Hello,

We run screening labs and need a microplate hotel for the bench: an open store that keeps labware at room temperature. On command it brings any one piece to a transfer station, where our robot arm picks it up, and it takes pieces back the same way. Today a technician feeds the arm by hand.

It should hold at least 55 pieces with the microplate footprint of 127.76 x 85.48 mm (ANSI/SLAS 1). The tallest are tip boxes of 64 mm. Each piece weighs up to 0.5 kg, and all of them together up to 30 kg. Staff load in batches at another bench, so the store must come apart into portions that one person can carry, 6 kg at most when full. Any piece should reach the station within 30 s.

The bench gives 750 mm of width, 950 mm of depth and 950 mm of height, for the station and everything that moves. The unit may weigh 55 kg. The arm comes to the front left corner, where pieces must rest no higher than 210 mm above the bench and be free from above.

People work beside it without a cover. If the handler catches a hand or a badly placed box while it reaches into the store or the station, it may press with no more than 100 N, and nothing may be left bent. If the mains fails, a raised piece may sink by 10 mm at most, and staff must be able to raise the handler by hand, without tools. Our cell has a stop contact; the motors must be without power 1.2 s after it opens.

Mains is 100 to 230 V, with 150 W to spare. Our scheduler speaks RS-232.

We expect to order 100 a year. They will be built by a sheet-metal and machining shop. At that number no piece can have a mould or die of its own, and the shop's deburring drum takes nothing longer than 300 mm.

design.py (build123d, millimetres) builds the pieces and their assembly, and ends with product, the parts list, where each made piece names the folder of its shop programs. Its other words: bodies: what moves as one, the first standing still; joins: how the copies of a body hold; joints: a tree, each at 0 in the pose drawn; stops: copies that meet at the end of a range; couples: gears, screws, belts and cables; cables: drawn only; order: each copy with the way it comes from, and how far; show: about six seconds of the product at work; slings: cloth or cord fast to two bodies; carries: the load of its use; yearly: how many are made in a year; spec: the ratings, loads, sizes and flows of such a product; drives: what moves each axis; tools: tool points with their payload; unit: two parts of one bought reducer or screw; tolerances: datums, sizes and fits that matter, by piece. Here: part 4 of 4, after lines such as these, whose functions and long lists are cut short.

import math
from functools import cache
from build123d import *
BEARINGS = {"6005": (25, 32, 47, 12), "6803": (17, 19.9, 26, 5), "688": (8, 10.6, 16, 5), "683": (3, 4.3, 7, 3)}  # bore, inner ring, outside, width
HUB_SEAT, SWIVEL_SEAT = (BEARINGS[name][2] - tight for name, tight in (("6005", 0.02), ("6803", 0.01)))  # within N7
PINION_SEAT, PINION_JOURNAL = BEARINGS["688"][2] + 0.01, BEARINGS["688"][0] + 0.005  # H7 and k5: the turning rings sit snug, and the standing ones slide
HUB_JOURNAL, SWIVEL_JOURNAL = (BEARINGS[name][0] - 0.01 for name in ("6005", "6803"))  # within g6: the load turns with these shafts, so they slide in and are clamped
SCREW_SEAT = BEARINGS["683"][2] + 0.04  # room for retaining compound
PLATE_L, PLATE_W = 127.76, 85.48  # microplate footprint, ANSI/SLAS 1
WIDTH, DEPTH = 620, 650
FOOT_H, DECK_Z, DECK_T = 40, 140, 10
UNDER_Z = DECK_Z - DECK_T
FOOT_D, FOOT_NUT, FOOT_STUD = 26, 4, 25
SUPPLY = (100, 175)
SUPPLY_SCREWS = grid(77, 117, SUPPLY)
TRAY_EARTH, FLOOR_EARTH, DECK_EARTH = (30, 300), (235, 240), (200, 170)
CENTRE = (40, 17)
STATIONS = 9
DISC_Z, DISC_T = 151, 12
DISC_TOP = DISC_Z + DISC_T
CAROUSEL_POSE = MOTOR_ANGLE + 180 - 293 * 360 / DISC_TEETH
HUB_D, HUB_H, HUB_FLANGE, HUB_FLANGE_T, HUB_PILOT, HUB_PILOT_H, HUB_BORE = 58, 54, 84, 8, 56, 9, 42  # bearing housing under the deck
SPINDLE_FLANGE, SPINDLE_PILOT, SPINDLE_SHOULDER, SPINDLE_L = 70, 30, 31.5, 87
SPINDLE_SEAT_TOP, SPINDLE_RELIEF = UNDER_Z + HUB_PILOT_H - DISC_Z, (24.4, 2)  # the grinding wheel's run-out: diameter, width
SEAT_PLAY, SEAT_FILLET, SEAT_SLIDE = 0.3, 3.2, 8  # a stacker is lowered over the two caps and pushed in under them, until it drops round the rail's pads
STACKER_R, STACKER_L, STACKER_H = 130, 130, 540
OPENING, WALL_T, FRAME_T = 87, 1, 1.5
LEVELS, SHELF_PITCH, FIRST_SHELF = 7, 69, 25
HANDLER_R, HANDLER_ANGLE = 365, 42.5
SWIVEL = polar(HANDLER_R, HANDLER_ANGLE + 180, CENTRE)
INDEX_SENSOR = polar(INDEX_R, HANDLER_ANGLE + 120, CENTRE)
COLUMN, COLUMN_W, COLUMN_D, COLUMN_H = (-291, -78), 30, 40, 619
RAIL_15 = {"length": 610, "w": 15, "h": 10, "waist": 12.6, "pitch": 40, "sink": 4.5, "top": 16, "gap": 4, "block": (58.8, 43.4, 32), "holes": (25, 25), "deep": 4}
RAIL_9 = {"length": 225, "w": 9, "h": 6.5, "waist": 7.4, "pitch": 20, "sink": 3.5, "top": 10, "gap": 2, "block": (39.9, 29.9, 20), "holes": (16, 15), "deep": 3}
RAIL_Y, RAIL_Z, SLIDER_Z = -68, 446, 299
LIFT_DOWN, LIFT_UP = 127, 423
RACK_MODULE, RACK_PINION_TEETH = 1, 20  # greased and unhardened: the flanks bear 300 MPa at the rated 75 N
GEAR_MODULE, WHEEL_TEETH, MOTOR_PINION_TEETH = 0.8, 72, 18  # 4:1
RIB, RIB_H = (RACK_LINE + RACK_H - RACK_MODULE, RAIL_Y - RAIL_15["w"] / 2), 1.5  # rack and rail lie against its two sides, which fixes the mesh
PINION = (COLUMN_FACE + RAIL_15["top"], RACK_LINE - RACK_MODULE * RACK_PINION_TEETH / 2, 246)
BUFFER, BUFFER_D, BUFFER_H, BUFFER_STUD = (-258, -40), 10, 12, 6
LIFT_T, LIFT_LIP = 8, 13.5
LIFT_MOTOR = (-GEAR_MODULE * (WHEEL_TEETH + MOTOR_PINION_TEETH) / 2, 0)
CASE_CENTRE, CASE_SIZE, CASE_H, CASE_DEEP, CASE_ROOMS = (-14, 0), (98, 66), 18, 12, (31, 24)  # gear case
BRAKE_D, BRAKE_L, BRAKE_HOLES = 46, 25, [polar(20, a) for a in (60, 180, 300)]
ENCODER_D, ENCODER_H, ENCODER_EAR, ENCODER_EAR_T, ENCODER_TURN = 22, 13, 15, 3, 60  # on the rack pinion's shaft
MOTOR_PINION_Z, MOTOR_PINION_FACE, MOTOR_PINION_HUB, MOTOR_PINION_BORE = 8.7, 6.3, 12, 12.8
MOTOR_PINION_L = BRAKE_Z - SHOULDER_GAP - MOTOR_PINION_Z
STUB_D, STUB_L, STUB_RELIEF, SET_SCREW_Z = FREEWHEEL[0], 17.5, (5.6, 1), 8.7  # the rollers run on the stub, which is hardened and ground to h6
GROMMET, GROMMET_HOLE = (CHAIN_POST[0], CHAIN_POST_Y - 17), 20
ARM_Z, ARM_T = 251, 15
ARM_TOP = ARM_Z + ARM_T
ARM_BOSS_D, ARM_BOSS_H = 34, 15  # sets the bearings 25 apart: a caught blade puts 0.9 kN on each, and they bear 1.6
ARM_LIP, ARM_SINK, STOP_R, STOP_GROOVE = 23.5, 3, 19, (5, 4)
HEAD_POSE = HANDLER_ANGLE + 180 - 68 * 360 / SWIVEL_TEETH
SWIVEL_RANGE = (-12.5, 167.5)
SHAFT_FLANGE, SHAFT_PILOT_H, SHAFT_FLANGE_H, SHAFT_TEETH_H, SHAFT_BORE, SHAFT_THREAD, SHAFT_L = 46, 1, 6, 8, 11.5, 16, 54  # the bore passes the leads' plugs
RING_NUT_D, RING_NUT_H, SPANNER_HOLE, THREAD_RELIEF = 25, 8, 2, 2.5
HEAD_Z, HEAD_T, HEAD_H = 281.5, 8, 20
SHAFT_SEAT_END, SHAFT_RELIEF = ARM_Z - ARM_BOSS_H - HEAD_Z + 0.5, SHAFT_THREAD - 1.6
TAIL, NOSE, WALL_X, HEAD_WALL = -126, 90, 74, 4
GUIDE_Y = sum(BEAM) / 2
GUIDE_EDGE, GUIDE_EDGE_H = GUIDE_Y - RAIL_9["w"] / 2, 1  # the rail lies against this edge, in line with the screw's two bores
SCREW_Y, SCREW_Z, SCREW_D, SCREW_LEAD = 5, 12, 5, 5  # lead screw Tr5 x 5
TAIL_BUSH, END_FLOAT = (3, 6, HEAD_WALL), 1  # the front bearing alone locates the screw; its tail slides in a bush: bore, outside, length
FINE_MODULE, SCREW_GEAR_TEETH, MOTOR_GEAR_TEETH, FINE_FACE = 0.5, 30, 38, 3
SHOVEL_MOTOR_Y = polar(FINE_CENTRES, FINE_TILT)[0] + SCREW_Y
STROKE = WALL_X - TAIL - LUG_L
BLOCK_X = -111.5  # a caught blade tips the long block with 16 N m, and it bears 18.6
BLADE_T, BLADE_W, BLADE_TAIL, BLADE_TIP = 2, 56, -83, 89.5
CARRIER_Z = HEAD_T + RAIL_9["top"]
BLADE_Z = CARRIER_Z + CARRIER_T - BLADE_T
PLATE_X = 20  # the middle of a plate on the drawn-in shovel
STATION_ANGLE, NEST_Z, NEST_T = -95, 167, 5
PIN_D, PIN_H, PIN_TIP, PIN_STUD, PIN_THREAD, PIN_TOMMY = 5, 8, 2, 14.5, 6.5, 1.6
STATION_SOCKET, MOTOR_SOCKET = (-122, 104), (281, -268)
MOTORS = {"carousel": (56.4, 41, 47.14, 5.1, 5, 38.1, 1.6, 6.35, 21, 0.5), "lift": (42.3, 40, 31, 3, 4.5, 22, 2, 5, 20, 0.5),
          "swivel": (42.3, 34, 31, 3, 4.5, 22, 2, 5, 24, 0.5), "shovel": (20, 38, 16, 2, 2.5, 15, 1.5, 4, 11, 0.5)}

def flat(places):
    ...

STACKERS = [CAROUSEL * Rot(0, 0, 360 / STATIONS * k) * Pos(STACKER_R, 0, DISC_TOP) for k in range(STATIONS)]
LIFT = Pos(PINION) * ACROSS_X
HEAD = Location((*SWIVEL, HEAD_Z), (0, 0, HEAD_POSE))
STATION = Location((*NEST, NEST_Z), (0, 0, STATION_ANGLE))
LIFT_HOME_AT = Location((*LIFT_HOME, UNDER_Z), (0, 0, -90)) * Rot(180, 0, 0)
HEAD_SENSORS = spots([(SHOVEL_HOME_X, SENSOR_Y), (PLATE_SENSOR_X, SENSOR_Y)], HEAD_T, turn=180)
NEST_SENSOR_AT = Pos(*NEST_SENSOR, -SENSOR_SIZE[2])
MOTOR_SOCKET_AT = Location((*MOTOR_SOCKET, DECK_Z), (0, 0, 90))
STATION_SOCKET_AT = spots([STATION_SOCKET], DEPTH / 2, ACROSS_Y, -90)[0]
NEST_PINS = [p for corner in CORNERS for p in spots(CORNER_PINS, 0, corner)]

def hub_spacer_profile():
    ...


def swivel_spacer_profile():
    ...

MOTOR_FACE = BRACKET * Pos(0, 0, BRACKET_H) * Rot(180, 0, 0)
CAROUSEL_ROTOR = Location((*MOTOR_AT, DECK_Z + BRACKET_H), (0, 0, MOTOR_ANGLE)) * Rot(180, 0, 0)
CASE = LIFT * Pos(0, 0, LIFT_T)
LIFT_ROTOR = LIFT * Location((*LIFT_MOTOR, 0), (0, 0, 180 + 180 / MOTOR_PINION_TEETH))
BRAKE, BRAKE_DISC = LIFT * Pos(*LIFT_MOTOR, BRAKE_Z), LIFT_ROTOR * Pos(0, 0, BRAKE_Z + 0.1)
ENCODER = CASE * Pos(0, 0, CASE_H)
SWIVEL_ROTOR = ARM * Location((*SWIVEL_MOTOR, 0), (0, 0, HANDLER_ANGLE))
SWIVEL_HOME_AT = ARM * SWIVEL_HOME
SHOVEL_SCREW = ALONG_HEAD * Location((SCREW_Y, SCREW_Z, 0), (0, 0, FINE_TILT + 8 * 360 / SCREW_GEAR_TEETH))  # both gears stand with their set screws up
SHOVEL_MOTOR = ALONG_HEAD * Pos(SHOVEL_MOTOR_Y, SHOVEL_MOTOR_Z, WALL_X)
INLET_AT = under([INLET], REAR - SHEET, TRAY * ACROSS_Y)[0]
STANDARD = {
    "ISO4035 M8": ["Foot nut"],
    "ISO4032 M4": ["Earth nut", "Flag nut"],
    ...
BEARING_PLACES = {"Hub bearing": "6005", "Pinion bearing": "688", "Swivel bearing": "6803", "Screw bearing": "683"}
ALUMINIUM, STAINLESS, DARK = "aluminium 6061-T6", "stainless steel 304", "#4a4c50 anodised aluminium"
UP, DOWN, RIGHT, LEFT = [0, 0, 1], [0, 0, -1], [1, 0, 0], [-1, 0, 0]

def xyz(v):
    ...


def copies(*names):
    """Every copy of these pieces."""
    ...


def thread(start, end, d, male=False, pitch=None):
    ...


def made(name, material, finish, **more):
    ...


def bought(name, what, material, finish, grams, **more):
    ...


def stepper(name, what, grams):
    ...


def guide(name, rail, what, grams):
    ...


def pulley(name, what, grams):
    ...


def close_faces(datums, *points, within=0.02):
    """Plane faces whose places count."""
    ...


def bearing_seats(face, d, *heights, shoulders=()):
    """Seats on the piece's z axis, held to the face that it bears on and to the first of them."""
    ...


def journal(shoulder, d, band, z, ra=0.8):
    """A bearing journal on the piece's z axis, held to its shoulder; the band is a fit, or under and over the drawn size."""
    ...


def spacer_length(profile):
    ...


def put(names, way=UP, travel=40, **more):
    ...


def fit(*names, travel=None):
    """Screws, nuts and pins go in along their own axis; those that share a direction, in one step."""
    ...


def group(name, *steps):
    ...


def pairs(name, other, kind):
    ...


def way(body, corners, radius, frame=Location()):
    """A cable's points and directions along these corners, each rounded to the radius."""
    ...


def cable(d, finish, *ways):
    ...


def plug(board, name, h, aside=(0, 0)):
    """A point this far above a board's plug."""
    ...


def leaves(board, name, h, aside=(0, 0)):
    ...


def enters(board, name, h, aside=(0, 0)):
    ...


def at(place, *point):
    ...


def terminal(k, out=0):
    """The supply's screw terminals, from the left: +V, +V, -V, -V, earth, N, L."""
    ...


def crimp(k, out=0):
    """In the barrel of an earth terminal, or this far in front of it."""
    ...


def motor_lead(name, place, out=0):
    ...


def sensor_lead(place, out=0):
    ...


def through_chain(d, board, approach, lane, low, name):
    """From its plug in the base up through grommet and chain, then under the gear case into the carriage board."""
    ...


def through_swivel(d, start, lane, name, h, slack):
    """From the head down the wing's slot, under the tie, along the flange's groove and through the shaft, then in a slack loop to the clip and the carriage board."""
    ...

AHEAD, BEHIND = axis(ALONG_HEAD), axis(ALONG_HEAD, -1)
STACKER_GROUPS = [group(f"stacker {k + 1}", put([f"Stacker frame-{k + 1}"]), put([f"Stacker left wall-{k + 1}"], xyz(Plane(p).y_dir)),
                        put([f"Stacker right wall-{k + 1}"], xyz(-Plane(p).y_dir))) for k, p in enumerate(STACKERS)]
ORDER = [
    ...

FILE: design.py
    {"put": ["@tray"], "path": [[0, 0, 7.8], [0, 250, 0]]}, *fit("Panel screw"), put(["Stop link plug"], [0, 1, 0]),
    put(["Station angle"], [0, -1, 0]), *fit("Wall screw"),
    group("nest", put(["Nest plate"]), put(["Nest corner"]), *fit("Nest pin"), put(["Nest sensor"], DOWN), *fit("Nest sensor screw")),
    group("station", put(["Station arm"]), *fit("Web nut"), put(["@nest"]), *fit("Nest screw")),
    put(["@station"], [0, -1, 0], 60), *fit("Web screw"), put(["Station plug"], [0, -1, 0]),
    *STACKER_GROUPS, *[{"put": [f"@{g['group']}"], "path": [[0, 0, FRAME_T + 0.15], xyz(Plane(p).x_dir * SEAT_SLIDE), [0, 0, 560]]} for g, p in zip(STACKER_GROUPS, STACKERS)],
]

JACKET, GREY = "black rubber", "grey rubber"
PLUG_H, CABLE_STEP, SLACK_Z, ENCODER_LEAD_Z, LEADS_DROP = 1, 277, 173, 208, 39.5  # places along the cables' ways
LIFT_MOTOR_AT, SWIVEL_MOTOR_AT = LIFT * Location((*LIFT_MOTOR, 0), (0, 0, 180)), SWIVEL_ROTOR * Rot(0, 0, 180)
NEST_EYE = STATION * NEST_SENSOR_AT
# Supply rails
#   Mains 100-230 V, 1.25 A: C14 inlet with filter, two-pole switch and 2 A fuse, brown and blue to the supply; earth to the tray's stud, and from there to the supply's case, the housing and the deck.
#   24 V, 6.5 A: from the supply, red and black, to the controller board and its 3.15 A slow fuse.
#   24 V motor rail, 3 A: behind the stop relay and a transistor on the controller board, by a twin lead to the stepper board. The transistor ramps the rail up at 2.4 A,
#     so the relay's contact closes without current. The outside stop contact is wired into the rear plug, in place of the wire link that the plug comes with.
#     When it opens, the controller brakes all axes under power (the full carousel in 0.5 s) and applies the lift's brake. Transistor and relay each have a timer of their own,
#     and each cuts the rail after 0.8 s (0.55 to 1.05 with the parts' tolerances), whatever the controller does (stop category 1).
#     The controller can open either sooner; it reads the rail behind each, and won't restart with a welded contact or a shorted transistor.
#     With the rail dead, the carriage is raised by hand over the brake's freewheel, and stays where it is left.
#   5 V, 0.5 A: from the converter on the controller board, for logic, sensors and encoder. The 20-core ribbon takes step, direction, enable, brake and current signals to the
#     stepper board, and brings back the lift driver's fault line.
# Loads and inputs
#   Carousel motor, set to 1.7 A: driver U1, four cores of 0.33 mm2 to the deck's socket, then plug and lead.
#   Lift motor, 1.5 A: driver U2; swivel motor, 1.2 A: U3; shovel motor, 0.56 A: U4; lift brake, 0.3 A: switch Q2, clamped at 46 V, so that the brake closes in 15 ms.
#     All by the 14-core motor cable (0.2 mm2) in the chain to the carriage board, and by leads of their own from there.
#     Both cables in the chain are of the continuous-flex class that is rated for bends of 5 diameters; the chain gives them 5.9 and 7.6.
#     The lift has its full current only while the shovel's home sensor conducts and the controller asks for it. With the shovel out, and in the last 40 mm above the well's collar,
#     it has 0.62 A: 54 N, or 80 N downward with the carriage's weight. U2 is strapped to SpreadCycle mode, so that its chopper holds either setting from one cycle to the next.
#     On that board, lift and swivel motor have 4-pole PH plugs, the shovel motor a 4-pole ZH, the brake a 2-pole PH, the sensors 3-pole PH and the encoder a 5-pole PH.
#   Lift encoder, 16 counts a mm: lead to the carriage board, then the 7-core signal cable in the chain to the controller, which checks it against the steps every millisecond.
#     At 0.5 mm of difference (a stall, a hand, a broken core) it stops and closes the brake; the driver's fault line closes the brake directly.
#     A carriage that the motor lets go of drops 3 mm from rest, and 8 mm from full speed.
#   Swivel home switch, shovel home sensor and plate sensor: leads to the carriage board, then the same signal cable to the controller's inputs.
#     The head's three leads are of the torsion class (360 degrees a metre each way). They are tied under the wing and clipped at the board with the swivel at mid-swing,
#     so that the 0.22 m between twist 69 degrees each way.
#   Carousel home sensor, lift home switch and nest sensor: leads of their own to the controller's inputs, the nest's through the front socket.
#   The other steppers run open loop from their home sensors; the swivel turns off its flag, or toward it, and takes the flag's one edge. The host's RS-232 cable plugs into the D-sub at the rear.
# Every lead that leaves the tray lies in a loop on the floor, so that the tray can be drawn right out with all of them connected.
CABLES = [
    *[cable(2.2, colour, way("frame", [at(INLET_AT, 14, y, -31), at(INLET_AT, 14, y, -42), terminal(k, 18), terminal(k)], 7)) for colour, y, k in (("brown rubber", -7, 6), ("blue rubber", 7, 5))],
    *[cable(2.2, "green rubber", way("frame", corners, 7)) for corners in (
        [at(INLET_AT, -11.5, 0, -31), at(INLET_AT, -11.5, 0, -46), (104, 280, crimp(0)[2]), crimp(0, 18), crimp(0)],
        [crimp(1), crimp(1, 16), (terminal(4)[0], 282, 62), terminal(4, 16), terminal(4)],
        [crimp(2), crimp(2, 8), (212, 317, 62), (212, 290, 44), (212, 130, 44), crimp(3, 94), crimp(3)],
        [crimp(4), crimp(4, 20), (271, DECK_EARTH[1], 46), crimp(5, 55), crimp(5)])],
    *[cable(2.4, colour, way("frame", [terminal(k), terminal(k, out), (80, terminal(k, out)[1], 90), *enters("controller", "supply", 28, (0, side))], 7.5))
      for colour, k, out, side in (("red rubber", 0, 16, -2), (JACKET, 2, 22, 2))],
    cable(4, GREY, way("frame", [*leaves("controller", "motor rail", 28), *enters("stepper", "motor rail", 28)], 12)),
    cable(1, GREY, way("frame", [*leaves("controller", "logic", 22), *enters("stepper", "logic", 22)], 8)),
    cable(4.5, JACKET, way("frame", [*leaves("stepper", "carousel", 28), (60, 90, 90), (100, 50, 44), (100, -160, 44), (160, -160, 44), (160, -80, 44), (MOTOR_SOCKET[0], -80, 44),
                                    (*MOTOR_SOCKET, 44), at(MOTOR_SOCKET_AT, 0, 0, -12)], 14)),
    cable(4.5, JACKET, way("frame", [at(MOTOR_SOCKET_AT, 39, 0, 10.5), at(MOTOR_SOCKET_AT, 66, 0, 10.5), (258, -208, 186), motor_lead("carousel", MOTOR_FACE, 26), motor_lead("carousel", MOTOR_FACE)], 14)),
    cable(3, JACKET, way("frame", [(*INDEX_SENSOR, DISC_Z - 39), (*INDEX_SENSOR, 50), (INDEX_SENSOR[0], 65, 50), (-250, 65, 50), (-250, 256, 88), *enters("controller", "index", 25)], 9)),
    cable(3, JACKET, way("frame", [sensor_lead(LIFT_HOME_AT), sensor_lead(LIFT_HOME_AT, 12), (-290, 10, 44), (-290, 270, 44), (-265, 270, 44), (-265, 215, 44), (-170, 215, 44), (-170, 272, 88),
                                  *enters("controller", "lift home", 25)], 9)),
    cable(3, GREY, way("frame", [at(STATION_SOCKET_AT, 0, 0, -12), at(STATION_SOCKET_AT, 0, 0, -32), (-135, -250, 44), (-135, 140, 44), (-230, 140, 44), (-230, 180, 44), (-135, 180, 44),
                                (-135, 215, 96), (-135, 288, 96), *enters("controller", "nest", 33)], 9)),
    cable(2, GREY, way("frame", [sensor_lead(NEST_EYE), sensor_lead(NEST_EYE, 14), (-272, -410, 90), (-272, -404, 1.2), (-316, -432, 1.2), (-322, -408, 1.2), (-278, -388, 1.2), (-236, -384, 74),
                                 (-222, -345, 32), (-205, -300, 32), (STATION_SOCKET[0], -300, 32), (STATION_SOCKET[0], -334.5, 32), at(STATION_SOCKET_AT, 17, 0, 9.5)], 9)),
    through_chain(6.4, "stepper", [plug("stepper", "handler", 34), plug("stepper", "handler", 34, (0, -50)), (-45, 20, 45), (-45, -35, 45), (-115, -35, 45), (-115, GROMMET[1], 53)], -3, 188, "motors"),
    through_chain(5, "controller", [plug("controller", "handler", 44), plug("controller", "handler", 44, (0, -160)), (-61, 20, 45), (-61, -12, 45), (-98, -12, 45), (-98, GROMMET[1], 61)], 3, 198, "signals"),
    cable(3, JACKET, way("carriage", [*leaves("carriage", "lift", 29), motor_lead("lift", LIFT_MOTOR_AT)], 9)),
    cable(2.5, JACKET, way("carriage", [at(BRAKE, 0, -BRAKE_D / 2, 12), at(BRAKE, 0, -41, 12), (-250, -170, 205), (*plug("carriage", "brake", 18)[:2], 205), *enters("carriage", "brake", 18)], 7.5)),
    cable(3, JACKET, way("carriage", [motor_lead("swivel", SWIVEL_MOTOR_AT), motor_lead("swivel", SWIVEL_MOTOR_AT, 9.5), (*motor_lead("swivel", SWIVEL_MOTOR_AT, 9.5)[:2], 203),
                                      (*plug("carriage", "swivel", 20)[:2], 203), *enters("carriage", "swivel", 20)], 9)),
    cable(3, JACKET, way("carriage", [sensor_lead(SWIVEL_HOME_AT), sensor_lead(SWIVEL_HOME_AT, 35), *enters("carriage", "swivel home", 16.3)], 9)),
    cable(3, JACKET, way("carriage", [at(ENCODER, 0, -ENCODER_D / 2, 8), (*at(ENCODER, 0, 0, 8)[:2], ENCODER_LEAD_Z), (plug("carriage", "encoder", 24)[0], -155, ENCODER_LEAD_Z),
                                      (*plug("carriage", "encoder", 24)[:2], ENCODER_LEAD_Z), *enters("carriage", "encoder", 24)], 9)),
    through_swivel(2.5, [(WALL_X - MOTORS["shovel"][1], SHOVEL_MOTOR_Y, 15), (26, SHOVEL_MOTOR_Y, 15)], 2.1, "shovel", 14.4, 5),
    through_swivel(2, [sensor_lead(HEAD_SENSORS[0]), sensor_lead(HEAD_SENSORS[0], 8), (-41, 31, 14), (-15, 33, 14)], -2.3, "shovel home", 16.3, 2.5),
    through_swivel(2, [sensor_lead(HEAD_SENSORS[1]), sensor_lead(HEAD_SENSORS[1], 6), (-0.2, 26, 15)], -0.2, "plate", 16.3, 0),
]
TO_STACKER, TO_NEST = HANDLER_ANGLE - HEAD_POSE, STATION_ANGLE - HEAD_POSE
INDEX = (HANDLER_ANGLE + 180 - CAROUSEL_POSE) % (360 / STATIONS) + 360 / STATIONS
LEVEL = DISC_TOP + FIRST_SHELF + 4 * SHELF_PITCH - (HEAD_Z + BLADE_Z + BLADE_T)
REACH = HANDLER_R - STACKER_R - WALL_T - PLATE_L / 2 - PLATE_X
SHOW = [({"carousel": INDEX, "lift": LEVEL - 2, "swivel": TO_STACKER}, 1.4), ({"shovel": REACH}, 0.7), ({"lift": LEVEL + 2.5}, 0.2), ({"shovel": 0}, 0.7),
        ({"lift": 15 - LIFT_DOWN, "swivel": TO_NEST}, 1.5), ({"shovel": STROKE}, 0.8), ({"lift": 1 - LIFT_DOWN}, 0.2), ({"shovel": 0}, 0.7)]
LIFT_PER_DEGREE = math.pi * RACK_MODULE * RACK_PINION_TEETH / 360
PLATE_ON_SHOVEL = at(HEAD, PLATE_X, 0, BLADE_Z + BLADE_T)
BLACK = "black plastic"
product = {
    "name": "Microplate hotel: carousel store with lift, swivel and shovel handler",
    "yearly": 100,
    "pieces": {
        **made("Housing", "steel DC01", "#cbbfae paint"), **made("Corner post", ALUMINIUM, "aluminium"),
        **made("Deck", ALUMINIUM, "aluminium", threads=[thread((*INDEX_SENSOR, DECK_T), (*INDEX_SENSOR, 0), 8, False, 1)]),
        **made("Well collar", STAINLESS, "stainless steel"), **made("Tray", "galvanised steel DX51D", "zinc steel"),
        **made("Controller board", "FR4", "green"), **made("Stepper board", "FR4", "green"), **made("Carriage board", "FR4", "green"),
        **made("Bearing housing", ALUMINIUM, "aluminium"), **made("Spindle", "stainless steel 303", "stainless steel"), **made("Spindle collar", "stainless steel 303", "stainless steel"),
        **made("Disc", ALUMINIUM, "aluminium"), **made("Locating rail", "acetal (POM)", "light grey plastic"), **made("Hole cover", "acetal (POM)", "dark grey plastic"),
        **made("Motor bracket", STAINLESS, "stainless steel"), **made("Eccentric", "stainless steel 303", "stainless steel"),
        **made("Stacker frame", STAINLESS, "stainless steel"), **made("Stacker left wall", STAINLESS, "stainless steel"), **made("Stacker right wall", STAINLESS, "stainless steel"),
        **made("Column", ALUMINIUM, "aluminium"), **made("Chain post", ALUMINIUM, "aluminium"), **made("Column tie", ALUMINIUM, "aluminium"),
        **made("Lift rack", "steel C45", "blackened steel"), **made("Lift plate", ALUMINIUM, "aluminium"), **made("Gear case", ALUMINIUM, DARK),
        **made("Rack pinion", "stainless steel 303", "stainless steel"), **made("Lift wheel", "acetal (POM)", "white plastic"), **made("Motor pinion", "case-hardening steel 16MnCr5", "blackened steel"),
        **made("Swivel arm", ALUMINIUM, DARK),
        **made("Swivel shaft", "aluminium 7075-T6", "aluminium", threads=[thread((0, 0, -SHAFT_L), (0, 0, SHAFT_SEAT_END - THREAD_RELIEF), SHAFT_THREAD, True, 1)]),
        **made("Ring nut, thread lock", "brass C360", "brass", threads=[thread((0, 0, 0), (0, 0, -RING_NUT_H), SHAFT_THREAD, False, 1)]),
        **made("Head frame", ALUMINIUM, "aluminium"), **made("Head cover", "PA12", "#b9b49c plastic"),
        **made("Shovel carrier", ALUMINIUM, "aluminium"), **made("Shovel", "stainless spring steel 301", "stainless steel"),
        **made("Screw gear", "brass C360", "brass"), **made("Motor gear", "brass C360", "brass"),
        **made("Station angle", STAINLESS, "stainless steel"), **made("Station arm", STAINLESS, "stainless steel"),
        **made("Nest plate", ALUMINIUM, "aluminium", threads=[thread((x, y, NEST_T), (x, y, 0), 3) for x, y in flat(NEST_PINS)]), **made("Nest corner", ALUMINIUM, "aluminium"),
        **made("Nest pin", "stainless steel 303", "stainless steel", threads=[thread((0, 0, -PIN_STUD), (0, 0, PIN_THREAD - PIN_STUD), 3, True)]),
        **made("Shovel lug", "stainless steel 303", "stainless steel"), **made("Brake plate", STAINLESS, "stainless steel"),
        **made("Rail cap", "acetal (POM)", "light grey plastic"), **made("Hub spacer", "stainless steel 303", "stainless steel"), **made("Swivel spacer", "stainless steel 303", "stainless steel"),
        **stepper("carousel", "NEMA stepper motor 23, 56 x 41, D shaft 6.35, 0.55 N m, 2 A", (440, 10)),
        **stepper("lift", "NEMA stepper motor 17, 42 x 40, D shaft 5 x 20, 0.42 N m, 1.7 A", (272, 8)),
        **stepper("swivel", "NEMA stepper motor 17, 42 x 34, D shaft 5, 0.26 N m, 1.3 A", (213, 7)),
        **stepper("shovel", "NEMA stepper motor 8, 20 x 38, D shaft 4 x 11, 0.03 N m, 0.6 A", (81, 4)),
        **guide("Lift rail", RAIL_15, "profile rail and carriage miniature 15, long, 610 long, 6.37 kN", (647, 92)),
        **guide("Shovel rail", RAIL_9, "profile rail and carriage miniature 9, long, 225 long, 2.55 kN", (85, 26)),
        **pulley("carousel", "timing pulley HTD 3M, 28 teeth, 9 mm belt, bore 6.35", 25), **pulley("swivel", "timing pulley GT2, 16 teeth, 6 mm belt, bore 5", 3.3),
        **bought("Carousel belt", "timing belt HTD 3M, 3 mm pitch, 9 wide, endless, 1752 long, 584 teeth", "rubber", "black rubber", 37, flexible=True),
        **bought("Swivel belt", "timing belt GT2, 2 mm pitch, 6 wide, endless, 200 long, 100 teeth", "rubber", "black rubber", 1.5, flexible=True),
        **bought("Lead screw", "lead screw Tr5 x 5 with acetal block nut 10 x 10 x 10, ends turned to 3, one with a flat", "stainless steel 304", "stainless steel", 28),
        **bought("Lead screw nut", "lead screw Tr5 x 5 with acetal block nut 10 x 10 x 10, ends turned to 3, one with a flat", "acetal (POM)", "white plastic", 0.8),
        **bought("Tail bush", "sintered bronze bush 3 x 6 x 4", "sintered bronze SINT-A50, oil-soaked", "bronze", 0.56),
        **bought("Lift brake", "spring-applied brake 0.5 N m, 24 V 7 W, plain bore 10, 46 x 25", "mild steel S235", "blackened steel", 170),
        **bought("Lift brake disc", "spring-applied brake 0.5 N m, 24 V 7 W, plain bore 10, 46 x 25", "steel hub, aluminium disc with linings", "dark grey paint", 16),
        **bought("Freewheel", "drawn cup roller clutch with bearings HFL0615, 6 x 10 x 15, 1.76 N m", "bearing steel", "bright steel", 4),
        **bought("Lift encoder", "magnetic encoder kit 22 mm, incremental, 256 lines, 5 V, bore 4", "PBT-GF30", BLACK, 7),
        **bought("Lift encoder magnet", "magnetic encoder kit 22 mm, incremental, 256 lines, 5 V, bore 4", "brass", "brass", 3),
        **bought("Wave washer", "wave spring washer for a 16 mm bearing, 15.6 x 12.8 x 0.2, 20 N", "spring steel", "bright steel", 0.1, flexible=True),
        **bought("Lead clip", "nylon P-clip 4.5 mm, 10 wide, M3, black", "PA6", BLACK, 0.5, flexible=True),
        **{name: bought(name, "cable tie 2.5 x 100, nylon, 80 N", "PA6", BLACK, 0.3, flexible=True)[name] for name in ("Carriage cable tie", "Post cable tie", "Head cable tie")},
        **bought("Cable chain", "cable chain 15 x 28, radius 38, 24 links with end brackets", "PA6", "#2b2f30 plastic", 88, flexible=True),
        **bought("Levelling foot", "levelling foot M8 x 25, barrel 26 x 35, rubber sole", "aluminium", "#9a9a92 paint", 60,
                 threads=[thread((0, 0, FOOT_H - FOOT_NUT - 1), (0, 0, FOOT_H - FOOT_NUT + FOOT_STUD), 8, True)]),
        **bought("Rubber buffer", "rubber buffer 10 x 12, stud M4 x 6", "rubber", "black rubber", 2, threads=[thread((0, 0, 0), (0, 0, -BUFFER_STUD), 4, True)]),
        **bought("Grommet", "rubber grommet for a 20 mm hole, 20 x 16, 10 mm panel", "rubber", "black rubber", 2.5),
        **bought("Head grommet", "oval rubber grommet for a 16 x 11 slot, 7 mm panel", "rubber", "black rubber", 0.7),
        **bought("Power supply", "enclosed power supply 100-240 V to 24 V 150 W, 6.5 A, 159 x 97 x 30", "aluminium", "aluminium", 480,
                 threads=[thread((x - SUPPLY[0], y - SUPPLY[1], 0), (x - SUPPLY[0], y - SUPPLY[1], 2), 3) for x, y in SUPPLY_SCREWS]),
        **bought("Supply washer", "spring lock washer M3, DIN 127 B, 3.1 x 6.2 x 0.8", "spring steel", "zinc steel", 0.1),
        **bought("Mains inlet", "IEC C14 inlet with filter, two-pole switch and 2 A fuse, 250 V, screwed, prewired", "PA6", BLACK, 45),
        **bought("Earth terminal", "crimp ring terminal M4, 0.5-1.5 mm2", "copper", "tin", 0.8),
        **bought("Earth lock washer", "toothed lock washer DIN 6798 A 4.3", "spring steel", "zinc steel", 0.1),
        **bought("Panel socket", "keyed panel socket, 4 poles, 5 A, flange 38 x 14", "PA6", "dark grey plastic", 6),
        **bought("Motor plug", "keyed cable plug, 4 poles, 5 A, low hood 56 long", "PA6", BLACK, 14),
        **bought("Station plug", "keyed cable plug, 4 poles, 5 A, low hood 34 long", "PA6", "#3a332c plastic", 9),
        **bought("Stop terminal", "pluggable terminal header, 2 poles, 5.08 mm pitch, 12 A, right-angled", "PA6", "green plastic", 1),
        **bought("Stop link plug", "pluggable screw terminal plug, 2 poles, 5.08 mm pitch, 12 A, with wire link", "PA6", "green plastic", 3.5),
        **bought("Carousel home sensor", "optical reflex sensor M8 x 1, 5 to 24 V, NPN", "stainless steel 303", "stainless steel", 10, threads=[thread((0, 0, 0), (0, 0, -36), 8, True, 1)]),
        **bought("Lift home switch", "inductive home switch 24 x 8 x 7, end sensing, 2.5 mm on all metals, 5 to 24 V, NPN", "PBT-GF30", BLACK, 3),
        **bought("Swivel home switch", "inductive home switch 24 x 8 x 7, top sensing, 2.5 mm on steel, 5 to 24 V, NPN", "PBT-GF30", BLACK, 3),
        **{name: bought(name, "optical reflex sensor 24 x 8 x 7, 5 to 24 V, NPN", "PBT-GF30", BLACK, 3)[name] for name in ("Head sensor", "Nest sensor")},
        **bought("Board spacer", "round spacer M3 x 5, bore 3.2, outside 6, nylon", "PA6", "white plastic", 0.1),
        **bought("Clip spacer", "round spacer M3 x 12, bore 3.2, outside 6, nylon", "PA6", "white plastic", 0.3),
        "Web nut": {"bought": "CLINCH M4", "material": "hardened stainless steel A286", "finish": "stainless steel"},  # the kind for 304 sheet
        "Sensor nut": {"bought": "ISO4035 M8x1"},
        **{f"{name} {ring}": {"bought": f"BEARING {size}"} for name, size in BEARING_PLACES.items() for ring in ("inner", "outer")},
        **{name: {"bought": size} for size, names in STANDARD.items() for name in names},
    },
    "bodies": {
        "frame": copies("Housing", "Deck"),
        "carousel": copies("Spindle", "Hub spacer", "Spindle collar", "Central screw, thread lock", "Collar set screw, thread lock", "Hub bearing inner", "Disc", "Disc screw",
                           "Locating rail", "Rail cap", "Locating rail screw", "Hole cover", "Stacker frame", "Stacker left wall", "Stacker right wall"),
        "carousel rotor": copies("Carousel motor shaft", "Carousel pulley", "Carousel pulley set screw, thread lock"),
        "carriage": copies("Lift rail block", "Lift plate", "Slider screw, thread lock", "Slider pin", "Wave washer", "Chain carriage screw", "Gear case", "Case pin", "Case screw", "Pinion bearing outer", "Lift motor",
                           "Lift motor screw", "Brake plate", "Lift brake", "Brake screw", "Carriage cable tie", "Carriage board", "Board spacer", "Carriage board screw", "Swivel arm", "Arm pin", "Arm screw, thread lock",
                           "Swivel bearing outer", "Swivel motor", "Swivel motor screw", "Swivel belt", "Swivel home switch", "Swivel home screw", "Lift encoder", "Encoder screw", "Clip spacer", "Lead clip", "Clip screw"),
        "rack pinion": copies("Rack pinion", "Lift wheel", "Cross pin", "Pinion bearing inner", "Lift encoder magnet"),
        "lift rotor": copies("Lift motor shaft", "Motor pinion", "Motor pinion set screw, thread lock", "Freewheel", "Lift brake disc"),  # with the brake open, its disc turns along
        "swivel rotor": copies("Swivel motor shaft", "Swivel pulley", "Swivel pulley set screw, thread lock"),
        "head": copies("Swivel shaft", "Swivel spacer", "Ring nut, thread lock", "Swivel bearing inner", "Stop pin", "Head frame", "Head screw", "Head grommet", "Head cable tie", "Tail bush", "Head cover", "Cover screw", "Skirt screw",
                       "Head sensor", "Head sensor screw", "Shovel rail", "Shovel rail screw", "Screw bearing outer", "Shovel motor", "Shovel motor screw, thread lock", "Swivel home flag", "Flag nut"),
        "lead screw": [*copies("Lead screw", "Screw gear", "Screw bearing inner"), "Gear set screw, thread lock-1"],
        "shovel rotor": [*copies("Shovel motor shaft", "Motor gear"), "Gear set screw, thread lock-2"],
        "shovel": copies("Shovel", "Shovel lug", "Shovel carrier", "Shovel screw, thread lock", "Shovel pin", "Carrier screw, thread lock", "Shovel rail block", "Lead screw nut"),
    },
    "joins": [
        *[j for name in ("Rim nut", "Rear nut", "Front nut", "Socket nut") for j in pairs(name, "Housing-1", "press")], ["Earth stud-2", "Housing-1", "press"],
        *pairs("Standoff", "Tray-1", "press"), *pairs("Inlet nut", "Tray-1", "press"), ["Earth stud-1", "Tray-1", "press"], *pairs("Web nut", "Station arm-1", "press"),
        ["Motor plug-1", "Panel socket-1", "press"], ["Station plug-1", "Panel socket-2", "press"], ["Stop link plug-1", "Stop terminal-1", "press"],  # they hold by their spring contacts and pull off by hand
        ["Stop terminal-1", "Controller board-1", "solder"],
        ["Grommet-1", "Deck-1", "snap"], ["Head grommet-1", "Head frame-1", "snap"],
        *pairs("Hub bearing outer", "Bearing housing-1", "press"), *pairs("Hole cover", "Disc-1", "press"),
        # The walls are TIG-tacked at their tabs; each stacker stands on the disc by its weight, located by a rail, and is caught by the rail's caps if it tips
        *[[wall, frame, "weld"] for name in ("Stacker left wall", "Stacker right wall") for wall, frame in zip(copies(name), copies("Stacker frame"))],
        *pairs("Stacker frame", "Disc-1", "rests"), *pairs("Column pin", "Column-1", "press"),
        *pairs("Slider pin", "Lift plate-1", "press"),
        ["Cross pin-1", "Rack pinion-1", "press"], *pairs("Case pin", "Lift plate-1", "press"), *pairs("Arm pin", "Lift plate-1", "press"),
        *pairs("Swivel bearing outer", "Swivel arm-1", "press"), ["Stop pin-1", "Swivel shaft-1", "press"],
        ["Screw bearing outer-1", "Head frame-1", "glue"], ["Lift encoder magnet-1", "Rack pinion-1", "glue"],  # retaining compound
        ["Tail bush-1", "Head frame-1", "press"], ["Freewheel-1", "Lift brake disc-1", "press"],
        *pairs("Shovel pin", "Shovel carrier-1", "press"), *pairs("Shovel lug", "Shovel-1", "press"),
        *pairs("Carriage cable tie", "Lift plate-1", "tie"), ["Post cable tie-1", "Chain post-1", "tie"], ["Head cable tie-1", "Head frame-1", "tie"],
    ],
    "joints": [  # the ranges overlap the stackers, so carousel and swivel may turn only while the shovel's home sensor sees it drawn in
        # the head's tail passes close by the nest beyond 150 degrees, so the swivel goes there only with the lift above it
        {"name": "carousel", "type": "hinge", "on": "frame", "moves": "carousel", "at": [*CENTRE, UNDER_Z], "axis": UP},
        {"name": "carousel rotor", "type": "hinge", "on": "frame", "moves": "carousel rotor", "at": xyz(CAROUSEL_ROTOR.position), "axis": UP},
        {"name": "lift", "type": "slide", "on": "frame", "moves": "carriage", "at": [PINION[0], RAIL_Y, SLIDER_Z], "axis": UP, "range": [-LIFT_DOWN, LIFT_UP]},
        {"name": "rack pinion", "type": "hinge", "on": "carriage", "moves": "rack pinion", "at": xyz(CASE.position), "axis": RIGHT},
        {"name": "lift rotor", "type": "hinge", "on": "carriage", "moves": "lift rotor", "at": xyz(LIFT_ROTOR.position), "axis": RIGHT},
        {"name": "swivel", "type": "hinge", "on": "carriage", "moves": "head", "at": xyz([*SWIVEL, ARM_TOP]), "axis": UP, "range": list(SWIVEL_RANGE)},
        {"name": "swivel rotor", "type": "hinge", "on": "carriage", "moves": "swivel rotor", "at": xyz(SWIVEL_ROTOR.position), "axis": UP},
        {"name": "shovel", "type": "slide", "on": "head", "moves": "shovel", "at": xyz((HEAD * Pos(BLOCK_X, GUIDE_Y, CARRIER_Z)).position), "axis": AHEAD, "range": [0, STROKE]},
        {"name": "lead screw", "type": "hinge", "on": "head", "moves": "lead screw", "at": xyz(SHOVEL_SCREW.position), "axis": AHEAD},
        {"name": "shovel rotor", "type": "hinge", "on": "head", "moves": "shovel rotor", "at": xyz(SHOVEL_MOTOR.position), "axis": AHEAD},
    ],
    "stops": [  # the swivel's stop pin meets the ends of its groove 1.5 degrees beyond the range
        {"joint": "lift", "at": -LIFT_DOWN, "between": ["Lift plate-1", "Rubber buffer-1"]}, {"joint": "lift", "at": LIFT_UP, "between": ["Lift plate-1", "Rubber buffer-2"]},
        *[{"joint": "shovel", "at": end, "between": ["Shovel carrier-1", "Head frame-1"]} for end in (0, STROKE)],
    ],
    "couples": [
        {"follows": "carousel rotor", "drive": "carousel", "between": ["Carousel pulley-1", "Disc-1"], "belt": "Carousel belt-1"},
        {"follows": "rack pinion", "drive": "lift", "ratio": -1 / LIFT_PER_DEGREE, "between": ["Rack pinion-1", "Lift rack-1"]},
        {"follows": "lift rotor", "drive": "rack pinion", "ratio": -WHEEL_TEETH / MOTOR_PINION_TEETH, "between": ["Motor pinion-1", "Lift wheel-1"]},
        {"follows": "swivel rotor", "drive": "swivel", "between": ["Swivel pulley-1", "Swivel shaft-1"], "belt": "Swivel belt-1"},
        {"follows": "lead screw", "drive": "shovel", "ratio": -360 / SCREW_LEAD, "between": ["Lead screw-1", "Lead screw nut-1"], "unit": True},
        {"follows": "shovel rotor", "drive": "lead screw", "ratio": -SCREW_GEAR_TEETH / MOTOR_GEAR_TEETH, "between": ["Motor gear-1", "Screw gear-1"]},
    ],
    "slings": [["Cable chain-1", "frame", "carriage"]],
    "drives": [  # rated at half of each stepper's holding torque, or a third above 600 rpm, less the gearing's losses; peak is what the set current gives at a crawl
        {"joint": "carousel", "by": ["Carousel motor-1", "Carousel motor shaft-1"], "rated": 5.2, "peak": 8.8, "speed": 70},
        {"joint": "lift", "by": ["Lift motor-1", "Lift motor shaft-1"], "rated": 75, "peak": 130, "speed": 150, "brake": True},
        {"joint": "swivel", "by": ["Swivel motor-1", "Swivel motor shaft-1"], "rated": 0.6, "peak": 1.1, "speed": 90},
        {"joint": "shovel", "by": ["Shovel motor-1", "Shovel motor shaft-1"], "rated": 5.5, "peak": 15, "speed": 100},
    ],
    "tools": [{"on": "Shovel-1", "at": xyz(PLATE_ON_SHOVEL), "payload_kg": 0.5}],
    "cables": CABLES,
    "order": ORDER,
    "show": [{"move": {joint: round(to, 2) for joint, to in move.items()}, "seconds": seconds} for move, seconds in SHOW],
    "carries": [{"on": copies("Stacker frame"), "newtons": 300}, {"on": ["Nest plate-1"], "newtons": 5}],

    "tolerances": {
        "Bearing housing": bearing_seats((HUB_FLANGE / 2 - 2, 0, 0), HUB_SEAT, HUB_PILOT_H - 6, 6 - HUB_H, shoulders=(HUB_PILOT_H - BEARINGS["6005"][3], BEARINGS["6005"][3] - HUB_H)),
        "Lift plate": bearing_seats((0, PINION_SEAT, LIFT_T), PINION_SEAT, LIFT_T - 2),
        "Gear case": bearing_seats((CASE_ROOMS[0] + 2, 0, 0), PINION_SEAT, CASE_DEEP + 2),
        "Swivel arm": bearing_seats((STOP_R - 4, 0, ARM_T), SWIVEL_SEAT, ARM_T - 2, 2 - ARM_BOSS_H, shoulders=(ARM_T - BEARINGS["6803"][3], BEARINGS["6803"][3] - ARM_BOSS_H)),
        "Spindle": journal((SPINDLE_SHOULDER / 2 - 1, 0, SPINDLE_SEAT_TOP), HUB_JOURNAL, [-0.01, 0.003], SPINDLE_SEAT_TOP - 6),  # 25 g6
        "Swivel shaft": journal((SWIVEL_JOURNAL / 2 + 0.7, 0, ARM_TOP - HEAD_Z), SWIVEL_JOURNAL, [-0.008, 0.004], ARM_TOP - HEAD_Z - 2),  # 17 g6, opened by 0.001 for the lathe
        "Motor pinion": journal((MOTOR_PINION_HUB / 2 - 1, 0, MOTOR_PINION_L), STUB_D, "h6", MOTOR_PINION_L + STUB_L / 2, ra=0.4),
        "Head frame": {**close_faces([(BLOCK_X, GUIDE_Y, HEAD_T), (BLOCK_X, GUIDE_EDGE, HEAD_T + GUIDE_EDGE_H / 2)]),
                       "features": [{"at": [x, SCREW_Y, SCREW_Z + d / 2], "size": size, "position": 0.1}
                                    for x, d, size in ((TAIL - HEAD_WALL / 2, TAIL_BUSH[1], "H7"), (WALL_X + HEAD_WALL - 1, SCREW_SEAT, "JS8"))]},
        "Hub spacer": spacer_length(hub_spacer_profile()), "Swivel spacer": spacer_length(swivel_spacer_profile()),
        "Column": close_faces([(0, 0, 0), (COLUMN_W / 2, RAIL_Y - COLUMN[1], 2), (COLUMN_W / 2 + RIB_H / 2, RIB[1] - COLUMN[1], COLUMN_H / 2)],
                              (COLUMN_W / 2 + RIB_H / 2, RIB[0] - COLUMN[1], COLUMN_H / 2), within=0.03),
    },
    "spec": {"size": [WIDTH, None, None], "grams": 50000, "volts": 230, "watts": 150,
             "loads": [{"on": "Shovel-1", "newtons": 5, "way": DOWN, "at": xyz(PLATE_ON_SHOVEL)}, {"on": "Stacker frame-1", "newtons": 35, "way": DOWN},
                       {"on": "Shovel-1", "newtons": 80, "way": UP, "at": xyz(at(HEAD, BLADE_TIP - 2, 0, BLADE_Z))}]},  # the blade's tip is caught as the lift sinks
}
